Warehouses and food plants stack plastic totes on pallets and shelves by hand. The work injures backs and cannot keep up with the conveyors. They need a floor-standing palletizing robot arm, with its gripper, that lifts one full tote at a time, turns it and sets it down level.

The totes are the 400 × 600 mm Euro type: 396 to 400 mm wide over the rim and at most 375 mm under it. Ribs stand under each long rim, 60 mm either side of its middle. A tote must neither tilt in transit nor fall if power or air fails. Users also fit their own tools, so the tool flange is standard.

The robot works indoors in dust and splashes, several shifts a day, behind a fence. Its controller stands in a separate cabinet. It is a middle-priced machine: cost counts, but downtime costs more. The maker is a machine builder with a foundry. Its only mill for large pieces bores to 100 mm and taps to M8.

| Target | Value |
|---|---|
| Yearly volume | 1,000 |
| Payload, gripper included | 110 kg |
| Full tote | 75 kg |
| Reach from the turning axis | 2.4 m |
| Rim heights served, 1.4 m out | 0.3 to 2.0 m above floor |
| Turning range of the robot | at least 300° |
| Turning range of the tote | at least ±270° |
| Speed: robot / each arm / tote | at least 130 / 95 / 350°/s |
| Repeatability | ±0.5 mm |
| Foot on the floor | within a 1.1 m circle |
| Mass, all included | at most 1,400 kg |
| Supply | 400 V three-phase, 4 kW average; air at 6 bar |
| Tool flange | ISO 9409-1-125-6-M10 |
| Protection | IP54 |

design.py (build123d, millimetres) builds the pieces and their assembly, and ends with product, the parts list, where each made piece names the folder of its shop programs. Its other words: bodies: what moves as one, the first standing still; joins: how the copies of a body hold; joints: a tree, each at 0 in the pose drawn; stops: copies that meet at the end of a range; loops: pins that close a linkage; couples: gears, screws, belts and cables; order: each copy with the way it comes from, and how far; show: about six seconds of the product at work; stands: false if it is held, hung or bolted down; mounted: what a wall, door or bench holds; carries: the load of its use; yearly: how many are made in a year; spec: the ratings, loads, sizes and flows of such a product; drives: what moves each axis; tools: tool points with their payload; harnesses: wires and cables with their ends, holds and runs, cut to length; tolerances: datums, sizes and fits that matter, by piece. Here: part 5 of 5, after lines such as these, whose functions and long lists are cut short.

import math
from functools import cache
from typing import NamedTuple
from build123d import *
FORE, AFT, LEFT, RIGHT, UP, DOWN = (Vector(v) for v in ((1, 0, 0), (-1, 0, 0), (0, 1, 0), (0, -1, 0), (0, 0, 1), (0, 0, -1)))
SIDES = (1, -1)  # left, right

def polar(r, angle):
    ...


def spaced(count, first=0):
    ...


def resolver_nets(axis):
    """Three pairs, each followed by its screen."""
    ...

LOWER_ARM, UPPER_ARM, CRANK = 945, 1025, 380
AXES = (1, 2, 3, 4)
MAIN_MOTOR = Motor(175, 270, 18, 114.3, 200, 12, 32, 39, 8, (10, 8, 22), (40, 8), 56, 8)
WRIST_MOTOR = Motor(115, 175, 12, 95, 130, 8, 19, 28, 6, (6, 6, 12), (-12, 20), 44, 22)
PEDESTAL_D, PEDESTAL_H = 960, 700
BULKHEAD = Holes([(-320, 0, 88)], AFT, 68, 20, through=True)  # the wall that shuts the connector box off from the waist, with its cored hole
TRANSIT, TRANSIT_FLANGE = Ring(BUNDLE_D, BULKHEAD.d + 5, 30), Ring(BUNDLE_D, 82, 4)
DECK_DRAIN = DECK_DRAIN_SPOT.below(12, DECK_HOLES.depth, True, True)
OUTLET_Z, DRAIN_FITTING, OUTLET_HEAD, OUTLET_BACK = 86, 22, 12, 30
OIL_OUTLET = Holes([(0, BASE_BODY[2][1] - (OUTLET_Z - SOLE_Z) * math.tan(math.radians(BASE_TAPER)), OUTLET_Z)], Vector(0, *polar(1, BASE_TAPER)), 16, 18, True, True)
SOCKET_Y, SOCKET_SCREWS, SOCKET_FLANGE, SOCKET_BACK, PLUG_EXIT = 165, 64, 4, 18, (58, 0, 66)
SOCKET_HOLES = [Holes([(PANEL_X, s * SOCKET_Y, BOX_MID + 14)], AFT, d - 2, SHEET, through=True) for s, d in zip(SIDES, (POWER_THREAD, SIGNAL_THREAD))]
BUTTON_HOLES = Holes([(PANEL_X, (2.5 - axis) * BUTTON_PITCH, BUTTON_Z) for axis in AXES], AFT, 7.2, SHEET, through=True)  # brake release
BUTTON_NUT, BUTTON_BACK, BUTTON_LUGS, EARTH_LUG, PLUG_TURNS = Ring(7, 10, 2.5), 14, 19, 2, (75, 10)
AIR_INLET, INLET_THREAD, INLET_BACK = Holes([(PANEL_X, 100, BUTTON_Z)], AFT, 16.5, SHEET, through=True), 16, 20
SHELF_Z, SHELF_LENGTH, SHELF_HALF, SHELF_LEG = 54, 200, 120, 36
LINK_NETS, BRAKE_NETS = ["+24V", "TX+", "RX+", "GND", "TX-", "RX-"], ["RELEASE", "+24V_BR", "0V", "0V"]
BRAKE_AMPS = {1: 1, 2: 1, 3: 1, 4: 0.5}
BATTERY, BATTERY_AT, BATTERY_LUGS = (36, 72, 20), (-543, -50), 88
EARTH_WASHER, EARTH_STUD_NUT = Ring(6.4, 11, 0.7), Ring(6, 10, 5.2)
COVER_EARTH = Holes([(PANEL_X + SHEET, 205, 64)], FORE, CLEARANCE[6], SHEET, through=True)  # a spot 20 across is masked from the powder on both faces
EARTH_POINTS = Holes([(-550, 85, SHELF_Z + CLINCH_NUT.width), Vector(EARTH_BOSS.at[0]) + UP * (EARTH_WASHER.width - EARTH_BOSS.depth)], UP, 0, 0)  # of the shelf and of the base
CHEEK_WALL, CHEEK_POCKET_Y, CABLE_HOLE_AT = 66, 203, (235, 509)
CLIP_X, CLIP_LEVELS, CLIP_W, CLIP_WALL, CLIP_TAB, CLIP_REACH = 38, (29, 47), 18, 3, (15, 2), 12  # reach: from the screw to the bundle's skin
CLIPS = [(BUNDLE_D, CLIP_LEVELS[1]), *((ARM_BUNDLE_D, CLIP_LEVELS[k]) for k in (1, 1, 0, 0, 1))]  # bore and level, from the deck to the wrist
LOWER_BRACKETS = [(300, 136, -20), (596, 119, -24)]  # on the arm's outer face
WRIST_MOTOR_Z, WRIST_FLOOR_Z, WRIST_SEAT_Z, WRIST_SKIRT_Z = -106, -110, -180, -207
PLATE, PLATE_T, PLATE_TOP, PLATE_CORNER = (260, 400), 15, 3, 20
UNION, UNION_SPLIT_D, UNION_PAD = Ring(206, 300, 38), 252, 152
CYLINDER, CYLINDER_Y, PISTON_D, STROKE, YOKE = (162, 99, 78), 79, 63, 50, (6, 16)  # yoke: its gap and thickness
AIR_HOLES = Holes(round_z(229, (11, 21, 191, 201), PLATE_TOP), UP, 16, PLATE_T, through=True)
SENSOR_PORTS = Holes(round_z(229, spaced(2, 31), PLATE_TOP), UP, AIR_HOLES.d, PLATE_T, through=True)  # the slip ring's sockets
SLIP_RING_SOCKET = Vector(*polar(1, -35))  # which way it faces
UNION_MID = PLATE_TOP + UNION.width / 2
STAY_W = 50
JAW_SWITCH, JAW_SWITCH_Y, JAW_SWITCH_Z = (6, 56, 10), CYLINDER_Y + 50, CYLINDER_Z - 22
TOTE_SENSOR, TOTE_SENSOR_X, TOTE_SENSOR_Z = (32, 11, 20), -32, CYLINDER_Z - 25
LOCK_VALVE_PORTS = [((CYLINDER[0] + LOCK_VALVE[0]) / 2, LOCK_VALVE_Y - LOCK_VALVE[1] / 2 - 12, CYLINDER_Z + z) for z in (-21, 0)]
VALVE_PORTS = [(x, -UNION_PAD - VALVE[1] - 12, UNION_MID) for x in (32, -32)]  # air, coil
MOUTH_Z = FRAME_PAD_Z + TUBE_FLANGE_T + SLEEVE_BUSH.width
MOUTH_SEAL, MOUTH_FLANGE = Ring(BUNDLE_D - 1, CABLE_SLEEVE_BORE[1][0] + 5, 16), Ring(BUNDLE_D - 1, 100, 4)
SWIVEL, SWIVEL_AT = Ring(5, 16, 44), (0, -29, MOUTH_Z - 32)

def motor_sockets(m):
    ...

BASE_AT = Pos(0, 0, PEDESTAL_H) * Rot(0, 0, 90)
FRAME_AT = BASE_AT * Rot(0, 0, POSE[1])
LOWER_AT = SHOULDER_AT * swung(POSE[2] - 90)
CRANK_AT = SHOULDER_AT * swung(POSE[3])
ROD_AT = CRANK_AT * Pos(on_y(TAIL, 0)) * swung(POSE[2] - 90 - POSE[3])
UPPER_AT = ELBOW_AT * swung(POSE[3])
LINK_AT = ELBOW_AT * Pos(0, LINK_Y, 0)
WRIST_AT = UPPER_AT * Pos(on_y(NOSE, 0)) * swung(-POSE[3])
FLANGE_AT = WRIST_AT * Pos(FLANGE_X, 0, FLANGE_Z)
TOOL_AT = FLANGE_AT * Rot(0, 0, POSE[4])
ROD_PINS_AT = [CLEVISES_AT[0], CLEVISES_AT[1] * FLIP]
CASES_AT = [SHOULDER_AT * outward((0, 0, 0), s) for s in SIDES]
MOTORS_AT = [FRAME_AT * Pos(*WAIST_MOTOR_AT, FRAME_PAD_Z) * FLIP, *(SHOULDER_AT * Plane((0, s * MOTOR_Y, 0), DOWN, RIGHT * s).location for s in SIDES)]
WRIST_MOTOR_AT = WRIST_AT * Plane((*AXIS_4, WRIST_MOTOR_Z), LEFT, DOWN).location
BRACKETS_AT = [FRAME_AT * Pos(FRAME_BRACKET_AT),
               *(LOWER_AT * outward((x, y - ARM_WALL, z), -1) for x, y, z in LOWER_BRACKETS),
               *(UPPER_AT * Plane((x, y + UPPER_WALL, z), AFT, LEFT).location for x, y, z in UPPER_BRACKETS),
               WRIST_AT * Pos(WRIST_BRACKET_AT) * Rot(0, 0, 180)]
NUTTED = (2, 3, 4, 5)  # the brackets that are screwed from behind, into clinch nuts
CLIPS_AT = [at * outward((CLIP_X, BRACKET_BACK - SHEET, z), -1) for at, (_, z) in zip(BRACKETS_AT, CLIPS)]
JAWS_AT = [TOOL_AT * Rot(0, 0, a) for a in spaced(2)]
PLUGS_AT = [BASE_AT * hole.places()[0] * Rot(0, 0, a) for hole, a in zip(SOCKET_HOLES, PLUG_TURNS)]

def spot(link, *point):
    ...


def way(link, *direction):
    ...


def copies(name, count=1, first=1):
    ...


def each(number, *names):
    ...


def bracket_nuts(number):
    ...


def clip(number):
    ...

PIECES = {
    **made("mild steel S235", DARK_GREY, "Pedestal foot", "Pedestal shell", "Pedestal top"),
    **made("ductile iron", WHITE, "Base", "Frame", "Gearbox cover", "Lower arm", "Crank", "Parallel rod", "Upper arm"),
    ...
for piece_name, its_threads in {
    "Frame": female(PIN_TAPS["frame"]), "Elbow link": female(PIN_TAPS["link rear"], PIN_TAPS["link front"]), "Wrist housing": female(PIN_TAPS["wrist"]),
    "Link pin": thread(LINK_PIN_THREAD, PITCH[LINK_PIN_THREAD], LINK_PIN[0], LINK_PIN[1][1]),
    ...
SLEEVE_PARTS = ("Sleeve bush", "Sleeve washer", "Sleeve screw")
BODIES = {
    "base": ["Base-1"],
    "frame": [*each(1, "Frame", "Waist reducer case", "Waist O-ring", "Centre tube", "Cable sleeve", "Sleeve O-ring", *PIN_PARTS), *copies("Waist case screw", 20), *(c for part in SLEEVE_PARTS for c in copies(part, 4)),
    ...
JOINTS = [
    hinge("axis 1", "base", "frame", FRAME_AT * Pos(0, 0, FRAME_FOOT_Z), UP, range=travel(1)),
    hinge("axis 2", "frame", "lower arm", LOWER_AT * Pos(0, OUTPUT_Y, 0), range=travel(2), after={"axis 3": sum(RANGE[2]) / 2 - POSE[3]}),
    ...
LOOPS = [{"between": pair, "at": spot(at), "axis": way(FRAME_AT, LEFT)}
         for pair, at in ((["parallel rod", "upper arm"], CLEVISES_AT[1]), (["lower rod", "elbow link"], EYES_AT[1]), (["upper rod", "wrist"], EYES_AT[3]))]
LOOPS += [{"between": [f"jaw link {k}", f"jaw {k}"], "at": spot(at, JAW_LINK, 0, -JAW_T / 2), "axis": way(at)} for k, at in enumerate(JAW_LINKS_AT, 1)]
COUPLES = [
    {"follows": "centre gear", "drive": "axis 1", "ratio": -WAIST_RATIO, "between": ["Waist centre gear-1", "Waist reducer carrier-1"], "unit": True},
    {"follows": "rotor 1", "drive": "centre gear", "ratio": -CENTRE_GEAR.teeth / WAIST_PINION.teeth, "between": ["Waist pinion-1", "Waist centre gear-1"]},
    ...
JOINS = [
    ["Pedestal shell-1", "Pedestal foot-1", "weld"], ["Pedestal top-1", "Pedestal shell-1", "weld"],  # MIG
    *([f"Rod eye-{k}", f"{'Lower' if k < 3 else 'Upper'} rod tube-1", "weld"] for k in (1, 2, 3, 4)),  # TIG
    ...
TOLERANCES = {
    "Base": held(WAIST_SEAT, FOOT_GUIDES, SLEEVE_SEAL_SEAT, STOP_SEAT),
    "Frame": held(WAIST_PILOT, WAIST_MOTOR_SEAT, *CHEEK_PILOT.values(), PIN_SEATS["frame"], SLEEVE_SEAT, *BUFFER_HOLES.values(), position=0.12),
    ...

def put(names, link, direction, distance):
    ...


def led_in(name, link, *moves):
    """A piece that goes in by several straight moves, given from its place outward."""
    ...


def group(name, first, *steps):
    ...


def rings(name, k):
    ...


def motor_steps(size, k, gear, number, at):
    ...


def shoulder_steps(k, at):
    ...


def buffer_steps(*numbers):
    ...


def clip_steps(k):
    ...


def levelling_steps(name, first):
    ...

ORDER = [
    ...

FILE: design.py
    *(group(f"bracket {k}", f"Cable bracket-{k}", put(f"Clip nut-{k}", at, DOWN, 20), *([put(bracket_nuts(k), BRACKETS_AT[k - 1], UP, 70)] if k in NUTTED else []), *clip_steps(k) * (k > 1))
      for k, at in enumerate(CLIPS_AT, 1)),
    group("centre tube", "Centre tube-1", put("Sleeve O-ring-1", BASE_AT, DOWN, 270)),
    group("waist reducer", each(1, "Waist reducer case", "Waist reducer carrier", "Waist centre gear"), put("Waist O-ring-1", BASE_AT, UP, 100), put("Deck O-ring-1", BASE_AT, DOWN, 20)),
    group("waist", "Frame-1", put("@waist reducer", BASE_AT, DOWN, 130), put(copies("Waist case screw", 20), BASE_AT, DOWN, 150)),
    group("foot", "Base-1", put(each(1, "Sleeve seal", "Carrier dowel"), BASE_AT, UP, 80), put("Stop pin-1", BASE_AT, UP, 60), put("Stop pin screw-1", BASE_AT, UP, 130), put("Stop buffer-1", BASE_AT, UP, 80),
          put("@waist", BASE_AT, UP, 150), put(copies("Waist carrier screw", 12), BASE_AT, DOWN, 240),
          put("@centre tube", BASE_AT, UP, 800), put("Cable sleeve-1", BASE_AT, UP, 800), *(put(copies(part, 4), BASE_AT, UP, 50) for part in SLEEVE_PARTS),
          put("Drain fitting-1", BASE_AT, DOWN, 200), put("Oil outlet-1", BASE_AT, OIL_OUTLET.out, 50), put("Oil plug-10", BASE_AT, OIL_OUTLET.out, 30),
          put("Belly cover-1", BASE_AT, DOWN, 30), put(copies("Belly screw", 6), BASE_AT, DOWN, 30)),
    put("@foot", BASE_AT, UP, 50), *(put(copies(part, 2, k), BASE_AT, UP, 170) for k in (1, 3, 5, 7) for part in ("Foot washer", "Foot bolt")),
    put(copies("Oil plug", 2), BASE_AT, UP, 30), put("@bracket 1", BASE_AT, UP, 50), put(copies("Bracket screw", 2), BASE_AT, UP, 50),
    *motor_steps("Main", 1, "Waist", 1, MOTORS_AT[0]),
    *(put(f"Cheek grommet-{k}", at, UP, 30) for k, at in enumerate(CASES_AT, 1)), *buffer_steps(2, 3),
    group("crank", "Crank-1", put("Carrier dowel-3", CRANK_AT, RIGHT, 30)),
    group("lower arm", "Lower arm-1", put("Carrier dowel-2", LOWER_AT, LEFT, 30), put(copies("Elbow buffer", 2), LOWER_AT, UP, 30), put(copies("Buffer screw", 4), LOWER_AT, UP, 50),
          put(rings("Support", 1), LOWER_AT, RIGHT, 60), put("@crank", LOWER_AT, RIGHT, 60)),
    put("@lower arm", BASE_AT, UP, 400), *buffer_steps(1, 4),
    *shoulder_steps(1, CASES_AT[0]), *shoulder_steps(2, CASES_AT[1]),
    group("upper arm", "Upper arm-1", *(put(f"Wrist inner seal-{k}", UPPER_AT, LEFT * s, 60) for k, s in enumerate(SIDES, 1)),
          *(put(part, UPPER_AT, LEFT * s, 50) for k, s in enumerate(SIDES, 1) for name in ("Elbow", "Wrist") for part in (rings(name, k), f"{name} seal-{k}"))),
    put("@upper arm", LOWER_AT, FORE, 250),
    put("Elbow shim-1", LOWER_AT, LEFT, 20), put("Elbow shaft-1", LOWER_AT, LEFT, 100), put(copies("Elbow shaft screw", 6), LOWER_AT, LEFT, 40),
    put("Elbow shim-2", LOWER_AT, RIGHT, 20), put("Link shaft-1", LOWER_AT, RIGHT, 100), put(copies("Elbow shaft screw", 6, 7), LOWER_AT, RIGHT, 150),
    group("parallel rod", "Parallel rod-1", *(put(part, ROD_AT, LEFT, 50) for k in (1, 2) for part in (rings("Rod", k), f"Rod circlip-{k}"))),
    put("@parallel rod", CRANK_AT, AFT, 150), put(copies("Rod washer", 4), CRANK_AT, AFT, 150),
    *(put(f"{part}-{k}", at, direction, far) for k, at in enumerate(ROD_PINS_AT, 1) for part, direction, far in (("Rod pin", UP, 147), ("Rod sleeve", DOWN, 68), ("Pin nut", DOWN, 30))),
    group("wrist reducer", [*each(1, "Wrist reducer case", "Wrist reducer carrier"), *copies("Wrist crank gear", 3)], put("Wrist O-ring-1", WRIST_AT, UP, 40), put("Oil plug-9", WRIST_AT, DOWN, 30)),
    group("tool flange", "Tool flange-1", put("Flange dowel-1", WRIST_AT, UP, 30)),
    group("wrist", "Wrist housing-1", put("@wrist reducer", WRIST_AT, DOWN, 80), put(copies("Wrist case screw", 12), WRIST_AT, DOWN, 60),
          put("@tool flange", WRIST_AT, DOWN, 30), put(copies("Tool flange screw", 6), WRIST_AT, DOWN, 60),
          put("Oil plug-7", WRIST_AT, LEFT, 30), put("Oil plug-8", WRIST_AT, RIGHT, 30)),
    put("@wrist", WRIST_AT, FORE, 200), put("Wrist shaft-1", WRIST_AT, RIGHT, 280), put("Wrist sleeve-1", WRIST_AT, LEFT, 90),
    put("Wrist shim-1", WRIST_AT, LEFT, 30), put("Pin nut-3", WRIST_AT, LEFT, 30), put("Shaft lock screw-1", WRIST_AT, UP, 40),
    *motor_steps("Wrist", 1, "Wrist", 1, WRIST_MOTOR_AT),
    group("elbow link", "Elbow link-1", put(rings("Elbow", 3), LINK_AT, LEFT, 50), put("Elbow seal-3", LINK_AT, LEFT, 30), put(rings("Elbow", 4), LINK_AT, RIGHT, 60)),
    put("@elbow link", LINK_AT, RIGHT, 100), put("Link nut-1", LINK_AT, RIGHT, 40), put("Link cap-1", LINK_AT, RIGHT, 30),
    *levelling_steps("Lower", 1), *levelling_steps("Upper", 3),
    group("rocker", "Jaw rocker-1", put("Rocker bush-1", TOOL_AT, DOWN, 20)),
    *(group(f"jaw link {k}", f"Jaw link-{k}", put(copies("Jaw link bush", 2, 2 * k - 1), TOOL_AT, UP, 20)) for k in (1, 2)),
    group("cylinder 1", each(1, "Cylinder body", "Cylinder yoke"), put("Tote sensor-1", JAWS_AT[0], RIGHT, 20), put(copies("Sensor screw", 2), JAWS_AT[0], RIGHT, 30)),
    group("cylinder 2", each(2, "Cylinder body", "Cylinder yoke"), put("Jaw switch-1", JAWS_AT[1], AFT, 20), put("Switch screw-1", JAWS_AT[1], AFT, 20)),
    group("gripper", "Gripper plate-1", put("Gripper dowel-1", TOOL_AT, UP, 30), put("Rocker pivot-1", TOOL_AT, DOWN, 30), put("Pivot nut-1", TOOL_AT, UP, 20),
          put("@rocker", TOOL_AT, DOWN, 30), put("Rocker circlip-1", TOOL_AT, DOWN, 20), *(put(f"@cylinder {k}", TOOL_AT, DOWN, 40) for k in (1, 2)),
          put(copies("Cylinder screw", 8), TOOL_AT, UP, 40), put(each(1, "Air union inner", "Air union outer"), TOOL_AT, UP, 40), put(copies("Union screw", 4), TOOL_AT, DOWN, 100),
          *(put(part, at, FORE, 60) for k, at in enumerate(JAWS_AT, 1) for part in (f"Lock valve-{k}", copies("Lock valve screw", 2, 2 * k - 1))),
          put("Gripper valve-1", TOOL_AT, RIGHT, 60), put(copies("Valve screw", 2), TOOL_AT, RIGHT, 60)),
    put("@gripper", TOOL_AT, DOWN, 60), put(copies("Gripper screw", 6), TOOL_AT, DOWN, 110),
    put("Union stay-1", WRIST_AT, FORE, 100), put(copies("Stay screw", 2), WRIST_AT, UP, 40), put(copies("Stay screw", 2, 3), WRIST_AT, FORE, 30),
    *(group(f"jaw {k}", f"Gripper jaw-{k}", put(each(k, "Jaw lip", "Jaw lug"), at, RIGHT, 40), put(copies("Lip screw", 4, 4 * k - 3) + copies("Lug screw", 2, 2 * k - 1), at, LEFT, 30),
            put(f"Jaw pad-{k}", at, RIGHT, 60)) for k, at in enumerate(JAWS_AT, 1)),
    *(put(part, at, LEFT, 60) for k, at in enumerate(JAWS_AT, 1) for part in (f"@jaw {k}", copies("Yoke screw", 4, 4 * k - 3))),
    *(put(f"@jaw link {k}", at, AFT, 60) for k, at in enumerate(JAWS_AT, 1)), put(copies("Jaw link screw", 4), TOOL_AT, DOWN, 80),
    put("Gripper hood-1", TOOL_AT, DOWN, 170), put(copies("Hood screw", 4), TOOL_AT, DOWN, 30),
    group("shelf", "Board shelf-1", put(copies("Shelf nut", 3), BASE_AT, FORE, 20), put("Shelf nut-4", BASE_AT, UP, 50)),
    group("connector unit", "Connector cover-1", put(each(1, "Panel socket", "Signal socket", "Air inlet"), BASE_AT, AFT, 40), put(copies("Socket screw", 8), BASE_AT, AFT, 40),
          put(["Air inlet nut-1", *copies("Socket nut", 8)], BASE_AT, FORE, 30), put(copies("Brake button", 4), BASE_AT, FORE, 30), put(copies("Button nut", 4), BASE_AT, AFT, 20),
          put("Earth stud-1", BASE_AT, AFT, 30), *(put(c, BASE_AT, FORE, 30) for c in ("Earth washer-2", *copies("Earth nut", 2))),
          put("Button guard-1", BASE_AT, AFT, 30), put(copies("Guard screw", 2), BASE_AT, FORE, 30), put("@shelf", BASE_AT, FORE, 200), put(copies("Shelf screw", 3), BASE_AT, AFT, 30),
          put([*copies("Standoff", 10), "Backup battery-1", "Earth screw-1"], BASE_AT, UP, 30), put(each(1, "Measuring board", "Brake board"), BASE_AT, UP, 30),
          put(copies("Board screw", 10) + copies("Battery screw", 2), BASE_AT, UP, 30)),
    put("Connector gasket-1", BASE_AT, AFT, 30), put("@connector unit", BASE_AT, AFT, 230), put("Earth washer-1", BASE_AT, UP, 220), put("Earth screw-2", BASE_AT, UP, 220),
    put(copies("Connector cover screw", 10), BASE_AT, AFT, 30),
    # the arms' brackets are clipped to the harness outside, follow it in, and are screwed from outside
    *(led_in(f"@bracket {k}", LOWER_AT, (0, 76 - y, 0), (20 - x, 0, 0), (0, 0, -300)) for k, (x, y, _) in ((3, LOWER_BRACKETS[1]), (2, LOWER_BRACKETS[0]))),
    led_in("@bracket 4", UPPER_AT, (0, 30, 0), (-165, 0, 0), (0, 0, -200), (150, 0, 0)), led_in("@bracket 5", UPPER_AT, (0, 30, 0), (130, 0, 0), (0, 0, 200)),
    put(copies("Long bracket screw", 4), LOWER_AT, LEFT, 40), put(copies("Long bracket screw", 4, 5), UPPER_AT, RIGHT, 40), *clip_steps(1),
    put("@bracket 6", WRIST_AT, UP, 200), put(copies("Bracket screw", 2, 3), WRIST_AT, UP, 80),
    group("mouth seal", "Mouth seal-1", put("Hose swivel-1", BASE_AT, UP, 50)), put("@mouth seal", BASE_AT, UP, 60), put(copies("Blanking plug", 7), BASE_AT, UP, 30),
    led_in("Transit seal-1", BASE_AT, (-40, 0, 0), (0, 0, 45), (-100, 0, 0), (0, 0, 160)), put(each(1, "Floor plug", "Signal plug"), BASE_AT, AFT, 40),
    put("Lid gasket-1", BASE_AT, UP, 30), put("Base lid-1", BASE_AT, UP, 30), put(copies("Lid screw", 8), BASE_AT, UP, 30),
]


# ---- Wiring
# The controller stands in its own cabinet; its two-channel stop circuit opens the drives' and the brakes' contactors.
# Rail      Source                            Volts, amps   Feeds                                      Way
# U V W 1-3 cabinet's drive unit              400 V, 13 A   motors 1 to 3 (36 A peak)                  power socket, 4 mm2 flex, M23 plugs
# U V W 4   cabinet's drive unit              400 V, 3.5 A  motor 4 (10 A peak)                        power socket, 1 mm2 flex, M23 plug
# RELEASE   cabinet's brake contactor         24 V, 3.5 A   brakes 1 to 4, by the brake board's diodes power socket, J1, J2, 0.5 mm2 flex
# +24V_BR   cabinet's 24 V supply             24 V, 3.5 A   one brake, by its push button              power socket, J1, 4 A fuse, J3
# +24V      cabinet's 24 V supply             24 V, 0.2 A   measuring board, with its RS-422 link      signal socket, screened cable, J1
# EXC       measuring board's amplifier       5 V, 0.08 A   resolvers 1 to 4, rms at 4 kHz             J2 to J5, three screened pairs each, M12 plugs
# VBAT      backup battery                    7.2 V, 0.1 A  turn counters while the cabinet is off     its lead, J6, 0.2 A fuse
# GRIP      cabinet's digital output          24 V, 0.1 A   gripper valve                              signal socket, 0.5 mm2 flex, M8 plug
# AIR_OK    valve's pressure switch           24 V, 0.01 A  cabinet's input: stops under 5 bar         signal socket, 0.5 mm2 flex, the same M8 plug
# SENSE     cabinet's sensor supply           24 V, 0.1 A   jaw switch and tote sensor                 signal socket, 0.25 mm2 flex, M12 plug, slip ring
# JAW_OPEN, JAW_GRIPS, TOTE                   24 V, 0.01 A  cabinet's inputs: no lift without a grip   the same way back
# PE        cabinet's earth bar                             each motor, cover, shelf and base          power socket, a ring lug on bare metal at each
# Air       6 bar at the air inlet                          valve, union, lock valves, cylinders       8 mm hose with a swivel on axis 1, then 6 mm hoses
# Without current the brakes hold, and the valve's spring puts the air on the closing side; without air the lock valves keep it there.
# Through the rocker both cylinders hold the tote, with 2800 N at 5 bar; full, it pushes with 1860 N in the fastest swing at full reach.
# The resolvers' screens end on the measuring board's ground, which its standoffs bond to the earthed shelf.

def end(link, on, by, at, out, **more):
    return {"on": on, "by": by, "at": spot(link, at), "out": way(link, out), **more}


def breakout(link, at, along):
    return {"at": spot(link, at), "along": way(link, along)}


def clipped(number):
    d = CLIPS[number - 1][0]
    return {"by": clip(number), **breakout(CLIPS_AT[number - 1], (0, d / 2 + CLIP_REACH, d / 2 + CLIP_WALL), FORE)}


def led(link, *points):
    return [spot(link, p) for p in points]


def on_board(name, ref, **more):
    return {"board": f"{name} board-1", "ref": ref, **more}


def socket_back(number, last, first=1):
    middle = Vector(SOCKET_HOLES[number - 1].at[0]) + FORE * SOCKET_BACK
    places = [polar(r, a) for r, count in (((18, 17), (10, 9)), ((14, 11), (6, 5)))[number - 1] for a in spaced(count)]
    return end(BASE_AT, SOCKETS[number - 1], "ferrule", middle, FORE, pins={str(k + 1): spot(BASE_AT, middle + (0, *places[k])) for k in range(first - 1, last)})


def motor_plugs(axis):
    """Power and brake share one plug; the resolver has its own."""
    at, m, copy = (WRIST_MOTOR_AT, WRIST_MOTOR, "Wrist motor stator-1") if axis == 4 else (MOTORS_AT[axis - 1], MAIN_MOTOR, f"Main motor stator-{axis}")
    angled = {1: {"exit": way(FRAME_AT, DOWN)}, 4: {"exit": way(WRIST_AT, (-1, 0, -1))}}
    return {f"{name}{axis}": end(at, copy, plug, socket, FORE, keyed="each branch reaches only its own motor", **angled.get(axis, {}))
            for name, plug, socket in zip(("m", "resolver"), ("M23 6", "M12 12"), motor_sockets(m))}


def motor_wires(axis):
    """The M23 power insert, 5 + PE: U on 1, V on 2, the leading earth contact in the third place, the brake on 4 and 5, W on 6."""
    size, amps = ("1 mm2", 3.5) if axis == 4 else ("4 mm2", 13)
    return [*([f"{phase}{axis}", f"power.{4 * axis - 4 + k}", f"m{axis}.{pin}", f"{size} flex 600 V black", amps] for k, (phase, pin) in enumerate(zip("UVW", (1, 2, 6)), 1)),
            ["PE", f"power.{4 * axis}", f"m{axis}.3", f"{size} flex 600 V green-yellow"],
            [f"BRAKE{axis}", f"brakes.{axis}", f"m{axis}.4", "0.5 mm2 flex 600 V red", BRAKE_AMPS[axis]],
            ["0V", f"brakes.{axis + 4}", f"m{axis}.5", "0.5 mm2 flex 600 V blue", BRAKE_AMPS[axis]]]


def resolver_pairs(axis):
    """One thin cable for each winding: it bears 570 degrees a metre, where axis 1 asks 520 of the 320 that lie along it."""
    pins = [[net, str(pin), str(pin), colour, 0.05] for pin, (net, colour) in enumerate(zip(resolver_nets(axis), ("white", "brown", "screen") * 3), 1)]
    return [{"kind": "grey 2x0.14 screened twisted-pair ETFE robot torsion cable 600 V", "d": 3.5, "from": f"r{axis}", "to": f"resolver{axis}", "cores": pins[k:k + 3]} for k in (0, 3, 6)]


def sensor_lead(number, name, at, out, length, points, nets):
    """From a sensor under the hood to its socket on the slip ring."""
    link, socket = JAWS_AT[number - 1], Vector(SENSOR_PORTS.at[0]) + DOWN * (PLATE_T + 2)
    return {"name": f"{name} lead", "after": "Lock valve screw-4", "runs": [["ring", length, *led(link, *points), "sensor"]],
            "ends": {"ring": end(link, "Air union inner-1", "M8 4", socket, DOWN, exit=way(link, AFT)), "sensor": end(link, f"{name}-1", "lead", at, out)},
            "cables": [{"kind": f"black {len(nets)}x0.14 sensor cable", "d": 3, "from": "ring", "to": "sensor",
                        "cores": [[net, str(pin), str(pin), SENSOR_COLOURS[pin - 1], 0.05] for pin, net in nets.items()]}]}


def cores(nets):
    """Pairs to DIN 47100: the supply on white and brown, TX on green and yellow, RX on grey and pink."""
    return [[net, str(pin), str(pin), colour, 0.2] for pin, (net, colour) in enumerate(zip(nets, ("white", "green", "grey", "brown", "yellow", "pink")), 1)]


def shoulder_branch(axis, s):
    x, z = CABLE_HOLE_AT
    return [{"via": ["deck", 452 + 10 * s, *led(FRAME_AT, (x, s * 100, z), (x, s * 240, z)), f"split{axis}"], "cover": "white sleeve"},
            {"via": [f"split{axis}", 210, f"m{axis}"], "cover": "white sleeve"}, [f"split{axis}", 215, f"resolver{axis}"]]


def floor_cable(number, kind, d, amps, lengths, drop, *points):
    """Curls under the connector box, is taped to the pedestal's side, and falls to the floor."""
    taped = breakout(BASE_AT * Rot(0, 0, TAPED_ANGLE), (PEDESTAL_D / 2 + d / 2 + 0.5, 0, -drop), RIGHT)
    return {"name": f"Floor cable {number}", "runs": [["plug", lengths[0], *led(BASE_AT, *points), "side", lengths[1], *led(BASE_AT, (130, 580 - 30 * number, -330)), "cabinet"]],
            "ends": {"plug": end(PLUGS_AT[number - 1], SOCKETS[number - 1], ("M40 26", "M40 16")[number - 1], PLUG_EXIT, FORE, drawn=PLUGS[number - 1]),
                     "cabinet": {"by": "open", "at": spot(BASE_AT, 480, 540 - 40 * number, d / 2 + 1 - PEDESTAL_H), "out": way(BASE_AT, AFT)}},
            "holds": {"side": {"by": "tape", "on": "Pedestal shell-1", **taped}},
            "cables": [{"kind": kind, "d": d, "from": "plug", "to": "cabinet", "amps": amps}]}


def gripper_hose(number, side):
    at, nipple = JAWS_AT[number - 1], Vector(AIR_HOLES.at[side]) + DOWN * (PLATE_T + 2)
    return {"name": f"Gripper hose {2 * number - 1 + side}", "after": "Lock valve screw-4", "runs": [["union", (130, 95)[side], "cylinder"]],
            "ends": {"union": end(at, "Air union inner-1", "fitting", nipple, DOWN), "cylinder": end(at, f"Lock valve-{number}", "fitting", LOCK_VALVE_PORTS[side], RIGHT)},
            "cables": [{"kind": "blue PU hose 6x4", "d": 6, "from": "union", "to": "cylinder"}]}


SOCKETS, PLUGS = each(1, "Panel socket", "Signal socket"), each(1, "Floor plug", "Signal plug")
VALVE_NETS, SENSOR_NETS = ["AIR_24V", "AIR_OK", "GRIP_0V", "GRIP"], ["SENSE_24V", "JAW_OPEN", "SENSE_0V", "JAW_GRIPS", "TOTE"]
SENSOR_COLOURS = ("brown", "white", "blue", "black", "grey")  # by pin, IEC 60947-5-2
TAPED_ANGLE = 115
WIRED_AFTER = "Connector cover screw-10"
HARNESSES = [
    {"name": "Manipulator", "after": WIRED_AFTER,
     "ends": {"power": socket_back(1, 24), "signals": socket_back(2, 15, 7), "supply": on_board("Brake", "J1"), "brakes": on_board("Brake", "J2"),
              **{f"earth{k}": end(BASE_AT, f"Earth screw-{k}", "ring M6", p, LEFT, row=way(BASE_AT, UP)) for k, p in enumerate(EARTH_POINTS.at, 1)},
              "earth3": end(BASE_AT, "Earth stud-1", "ring M6", Vector(COVER_EARTH.at[0]) + FORE * (EARTH_WASHER.width + EARTH_STUD_NUT.width), RIGHT, row=way(BASE_AT, FORE)),
              "air": end(BASE_AT, "Air inlet-1", "fitting", Vector(AIR_INLET.at[0]) + FORE * INLET_BACK, FORE),
              "swivel in": end(FRAME_AT, "Hose swivel-1", "fitting", SWIVEL_AT, DOWN), "swivel out": end(FRAME_AT, "Hose swivel-1", "fitting", Vector(SWIVEL_AT) + UP * SWIVEL.width, UP),
              "ring": end(FLANGE_AT, "Air union outer-1", "M12 5", SLIP_RING_SOCKET * (UNION.d / 2 + 10) + UP * UNION_MID, SLIP_RING_SOCKET, exit=way(FLANGE_AT, UP)),
              **{f"r{axis}": on_board("Measuring", f"J{axis + 1}", keyed="numbered, and laid in the row's order") for axis in AXES},
              **{name: plug for axis in AXES for name, plug in motor_plugs(axis).items()},
              "valve": end(FLANGE_AT, "Gripper valve-1", "fitting", VALVE_PORTS[0], RIGHT), "coil": end(FLANGE_AT, "Gripper valve-1", "M8 4", VALVE_PORTS[1], RIGHT, exit=way(FLANGE_AT, UP))},
     "holds": {"socket": breakout(BASE_AT, (-515, 158, 128), FORE),
               "box": {"by": "Transit seal-1", **breakout(BASE_AT, Vector(BULKHEAD.at[0]) + FORE * (TRANSIT.width - TRANSIT_FLANGE.width) / 2, FORE)},
               "mouth": {"by": "Mouth seal-1", **breakout(FRAME_AT, (0, 0, MOUTH_Z + (MOUTH_FLANGE.width - MOUTH_SEAL.width) / 2), UP)},
               **{name: clipped(k) for k, name in enumerate(("deck", "shoulder", "fork", "elbow", "nose", "wrist"), 1)},
               "split1": breakout(FRAME_AT, (110, 112, 485), AFT),
               **{f"split{axis}": breakout(FRAME_AT, (CABLE_HOLE_AT[0] + 10, s * 400, CABLE_HOLE_AT[1] - 35), LEFT * s) for axis, s in zip((2, 3), SIDES)},
               "stay": {"tie": "Union stay-1", **breakout(WRIST_AT, (352, -STAY_W / 2 - 6, WRIST_FLOOR_Z + 4), FORE)}},
     "runs": [["power", 68, "socket", 105, "supply"], ["power", 125, "earth1"], ["power", 120, "earth3"], ["socket", 145, *led(BASE_AT, (-480, 185, 75)), "earth2"],
              {"via": ["socket", 285, *led(BASE_AT, (-410, 70, 125)), "box"], "cover": "ties"},
              ["air", 330, *led(BASE_AT, (-450, 50, 155)), "box"], ["brakes", 160, "box"], {"via": ["signals", 350, *led(BASE_AT, (-450, -110, 155)), "box"], "cover": "sleeve"},
              *([f"r{axis}", length, "box"] for axis, length in zip(AXES, (192, 178, 166, 162))),
              # shut in between the two seals, the wires lie loose, so that each twists by itself; they are greased, and laid with axis 1 at zero
              ["box", 660, *led(BASE_AT, (-170, 0, 62), (-60, 0, 56), (0, 0, 120), (0, 0, 400)), "mouth"],
              ["box", 645, *led(BASE_AT, (-170, -25, 70), (-50, -28, 70), (0, -29, 150)), "swivel in"],
              {"via": ["mouth", 205, *led(FRAME_AT, (60, -3, 522)), "deck"], "cover": "grey sleeve"}, ["swivel out", 200, *led(FRAME_AT, (55, -32, 522)), "deck"],
              {"via": ["deck", 240, *led(FRAME_AT, (215, 60, 495), (170, 105, 482)), "split1"], "cover": "grey sleeve"},
              {"via": ["split1", 225, "m1"], "cover": "grey sleeve"}, ["split1", 245, "resolver1"],
              *shoulder_branch(2, 1), *shoulder_branch(3, -1),
              # bends close to axis 2, the elbow and the wrist pivot
              {"via": ["deck", 645, *led(FRAME_AT, (250, 15, 600)), *led(LOWER_AT, (0, 22, 0), (170, 35, 5)), "shoulder"], "cover": "braid"},
              {"via": ["shoulder", 305, "fork"], "cover": "braid"},
              {"via": ["fork", 615, *led(LOWER_AT, (700, 28, -4), (820, 5, 10)), *led(UPPER_AT, (10, 0, 0), (120, 0, 70)), "elbow"], "cover": "braid"},
              {"via": ["elbow", 525, "nose"], "cover": "braid"},
              {"via": ["nose", 445, *led(UPPER_AT, (850, 16, 45), (960, 8, 0), (UPPER_ARM, 0, -55)), "wrist"], "cover": "braid"},
              {"via": ["wrist", 205, *led(WRIST_AT, (135, 55, -35)), "m4"], "cover": "sleeve"}, ["wrist", 225, *led(WRIST_AT, (140, 55, -45)), "resolver4"],
              {"via": ["wrist", 315, *led(WRIST_AT, (128, -33, -48), (175, -67, -60), (280, -67, -85)), "stay"], "cover": "sleeve"},
              ["stay", 445, *led(WRIST_AT, (405, -85, -120), (350, -230, -180), (280, -270, -215)), "valve"],
              {"via": ["stay", 400, *led(WRIST_AT, (380, -90, -100), (290, -185, -105), (205, -212, -140)), "coil"], "cover": "sleeve"},
              {"via": ["stay", 180, *led(WRIST_AT, (395, -65, -125)), "ring"], "cover": "sleeve"}],
     "wires": [*(wire for axis in AXES for wire in motor_wires(axis)), *(["PE", f"power.{pin}", f"earth{k}.1", "4 mm2 flex 600 V green-yellow"] for k, pin in ((1, 17), (2, 24), (3, 23))),
               *([net, f"power.{17 + k}", f"supply.{k}", f"0.75 mm2 600 V {'blue' if net == '0V' else 'red'}", 3.5] for k, net in enumerate(BRAKE_NETS, 1)),
               *([net, f"signals.{first + k}", f"{plug}.{k + 1}", f"{size} flex 600 V {SENSOR_COLOURS[k]}", 0.1]
                 for plug, first, size, nets in (("coil", 7, "0.5 mm2", VALVE_NETS), ("ring", 11, "0.25 mm2", SENSOR_NETS)) for k, net in enumerate(nets))],
     "cables": [*(pair for axis in AXES for pair in resolver_pairs(axis)),
                *({"kind": "blue PU hose 8x5", "d": 8, "from": start, "to": to} for start, to in (("air", "swivel in"), ("swivel out", "valve")))]},
    {"name": "Serial link", "after": "Board screw-1", "ends": {"signal": socket_back(2, 6), "link": on_board("Measuring", "J1")}, "runs": [["signal", 155, "link"]],
     "cables": [{"kind": "6x0.25 screened twisted-pair cable", "d": 6, "from": "link", "to": "signal", "cores": cores(LINK_NETS)}]},
    {"name": "Brake buttons", "after": "Board screw-1",
     "ends": {"buttons": on_board("Brake", "J3"),
              **{f"b{axis}": end(BASE_AT, f"Brake button-{axis}", "solder", Vector(p) + FORE * BUTTON_LUGS, FORE, row=way(BASE_AT, LEFT), pitch=4.5) for axis, p in zip(AXES, BUTTON_HOLES.at)}},
     "holds": {"fan": breakout(BASE_AT, (-525, 20, 135), FORE)}, "runs": [*([f"b{axis}", length, "fan"] for axis, length in zip(AXES, (70, 70, 80, 95))), ["fan", 100, "buttons"]],
     "wires": [[net, f"buttons.{2 * axis - 2 + k}", f"b{axis}.{k}", f"AWG22 {colour}", BRAKE_AMPS[axis]] for axis in AXES for k, net, colour in ((1, "BUTTONS", "red"), (2, f"BRAKE{axis}", "white"))]},

    {"name": "Battery lead", "after": "Board screw-1", "runs": [["cells", 55, "backup"]],
     "ends": {"cells": end(BASE_AT, "Backup battery-1", "lead", (BATTERY_AT[0] + 8, BATTERY_AT[1] + 25, SHELF_Z + BATTERY[2]), UP), "backup": on_board("Measuring", "J6")},
     "wires": [["VBAT", "cells.1", "backup.1", "AWG24 red", 0.1], ["GND", "cells.2", "backup.2", "AWG24 black", 0.1]]},
    *(gripper_hose(number, side) for number in (1, 2) for side in (0, 1)),
    sensor_lead(1, "Tote sensor", (TOTE_SENSOR_X + TOTE_SENSOR[0] / 2, CYLINDER_Y - TOTE_SENSOR[1] / 2, TOTE_SENSOR_Z), FORE, 125, [], {1: "SENSE_24V", 3: "SENSE_0V", 4: "TOTE"}),
    sensor_lead(2, "Jaw switch", (-(CYLINDER[0] + JAW_SWITCH[0]) / 2, JAW_SWITCH_Y - JAW_SWITCH[1] / 2, JAW_SWITCH_Z), RIGHT, 220, [(0, 62, -70), (-65, 62, -75)], dict(enumerate(SENSOR_NETS[:4], 1))),
    {"name": "Oil drain", "after": "Oil outlet-1", "runs": [["deck", 265, "outlet"]],
     "ends": {"deck": end(BASE_AT, "Drain fitting-1", "fitting", DECK_DRAIN.at[0] + DOWN * DRAIN_FITTING, DOWN),
              "outlet": end(BASE_AT, "Oil outlet-1", "fitting", Vector(OIL_OUTLET.at[0]) - OIL_OUTLET.out * OUTLET_BACK, -OIL_OUTLET.out)},
     "cables": [{"kind": "black PU hose 10x7", "d": 10, "from": "deck", "to": "outlet"}]},
    floor_cable(1, "grey screened power cable", 22, 13, (635, 1000), 85, (-600, 240, -60), (-400, 350, -90)),
    floor_cable(2, "grey screened signal cable", 16, 0.2, (830, 1020), 55, (-665, 30, 50), (-570, 190, -20), (-400, 345, -45)),
]

product = {
    "name": "Four-axis palletizing industrial robot arm, 110 kg, 2.4 m, on a pedestal",
    "yearly": 1000,
    "pieces": PIECES,
    "bodies": BODIES,
    "joins": JOINS,
    "joints": JOINTS,
    "loops": LOOPS,
    "couples": COUPLES,
    "stops": [{"joint": f"jaw {k}", "at": at, "between": each(k, "Cylinder yoke", "Cylinder body")} for k in (1, 2) for at in (0, STROKE)],
    "drives": [
        {"joint": "axis 1", "by": each(1, "Main motor stator", "Main motor rotor"), "rated": 2700, "peak": 7000, "speed": 145, "brake": True},
        {"joint": "axis 2", "by": each(2, "Main motor stator", "Main motor rotor"), "rated": 3450, "peak": 9000, "speed": 110, "brake": True},
        {"joint": "axis 3", "by": each(3, "Main motor stator", "Main motor rotor"), "rated": 3450, "peak": 9000, "speed": 120, "brake": True},
        {"joint": "axis 4", "by": each(1, "Wrist motor stator", "Wrist motor rotor"), "rated": 220, "peak": 650, "speed": 400, "brake": True},
        *({"joint": f"jaw {k}", "by": each(k, "Cylinder body", "Cylinder yoke"), "rated": 1600, "peak": 1680, "speed": 200} for k in (1, 2)),
    ],
    "tools": [{"on": "Tool flange-1", "at": spot(TOOL_AT), "payload_kg": 110}],
    "carries": [{"on": copies("Gripper jaw", 2), "newtons": 900}],  # the payload less the gripper, rounded up
    "harnesses": HARNESSES,
    "order": ORDER,
    "tolerances": TOLERANCES,
    "show": [
        {"move": {"axis 2": 8, "axis 3": 8}, "seconds": 0.6},
        {"move": {"jaw 1": STROKE}, "seconds": 0.4},
        {"move": {"axis 2": -45, "axis 3": -38}, "seconds": 1},
        {"move": {"axis 1": -110, "axis 4": 90}, "seconds": 1.4},
        {"move": {"axis 2": 20, "axis 3": -5}, "seconds": 1.1},
        {"move": {"jaw 1": 0}, "seconds": 0.4},
        {"move": {"axis 2": -30, "axis 3": -25}, "seconds": 0.9},
        {"move": {"axis 1": 0, "axis 2": 0, "axis 3": 0, "axis 4": 0}, "seconds": 1.4},
    ],
    "stands": False,
    "mounted": ["Pedestal foot-1"],  # on eight M24 floor anchors, inside a fence with interlocked doors; both are the site's
    "spec": {"grams": 1265000, "volts": 400, "watts": 4000, "mates": [["Tool flange-1", "PCD 125"]]},
}
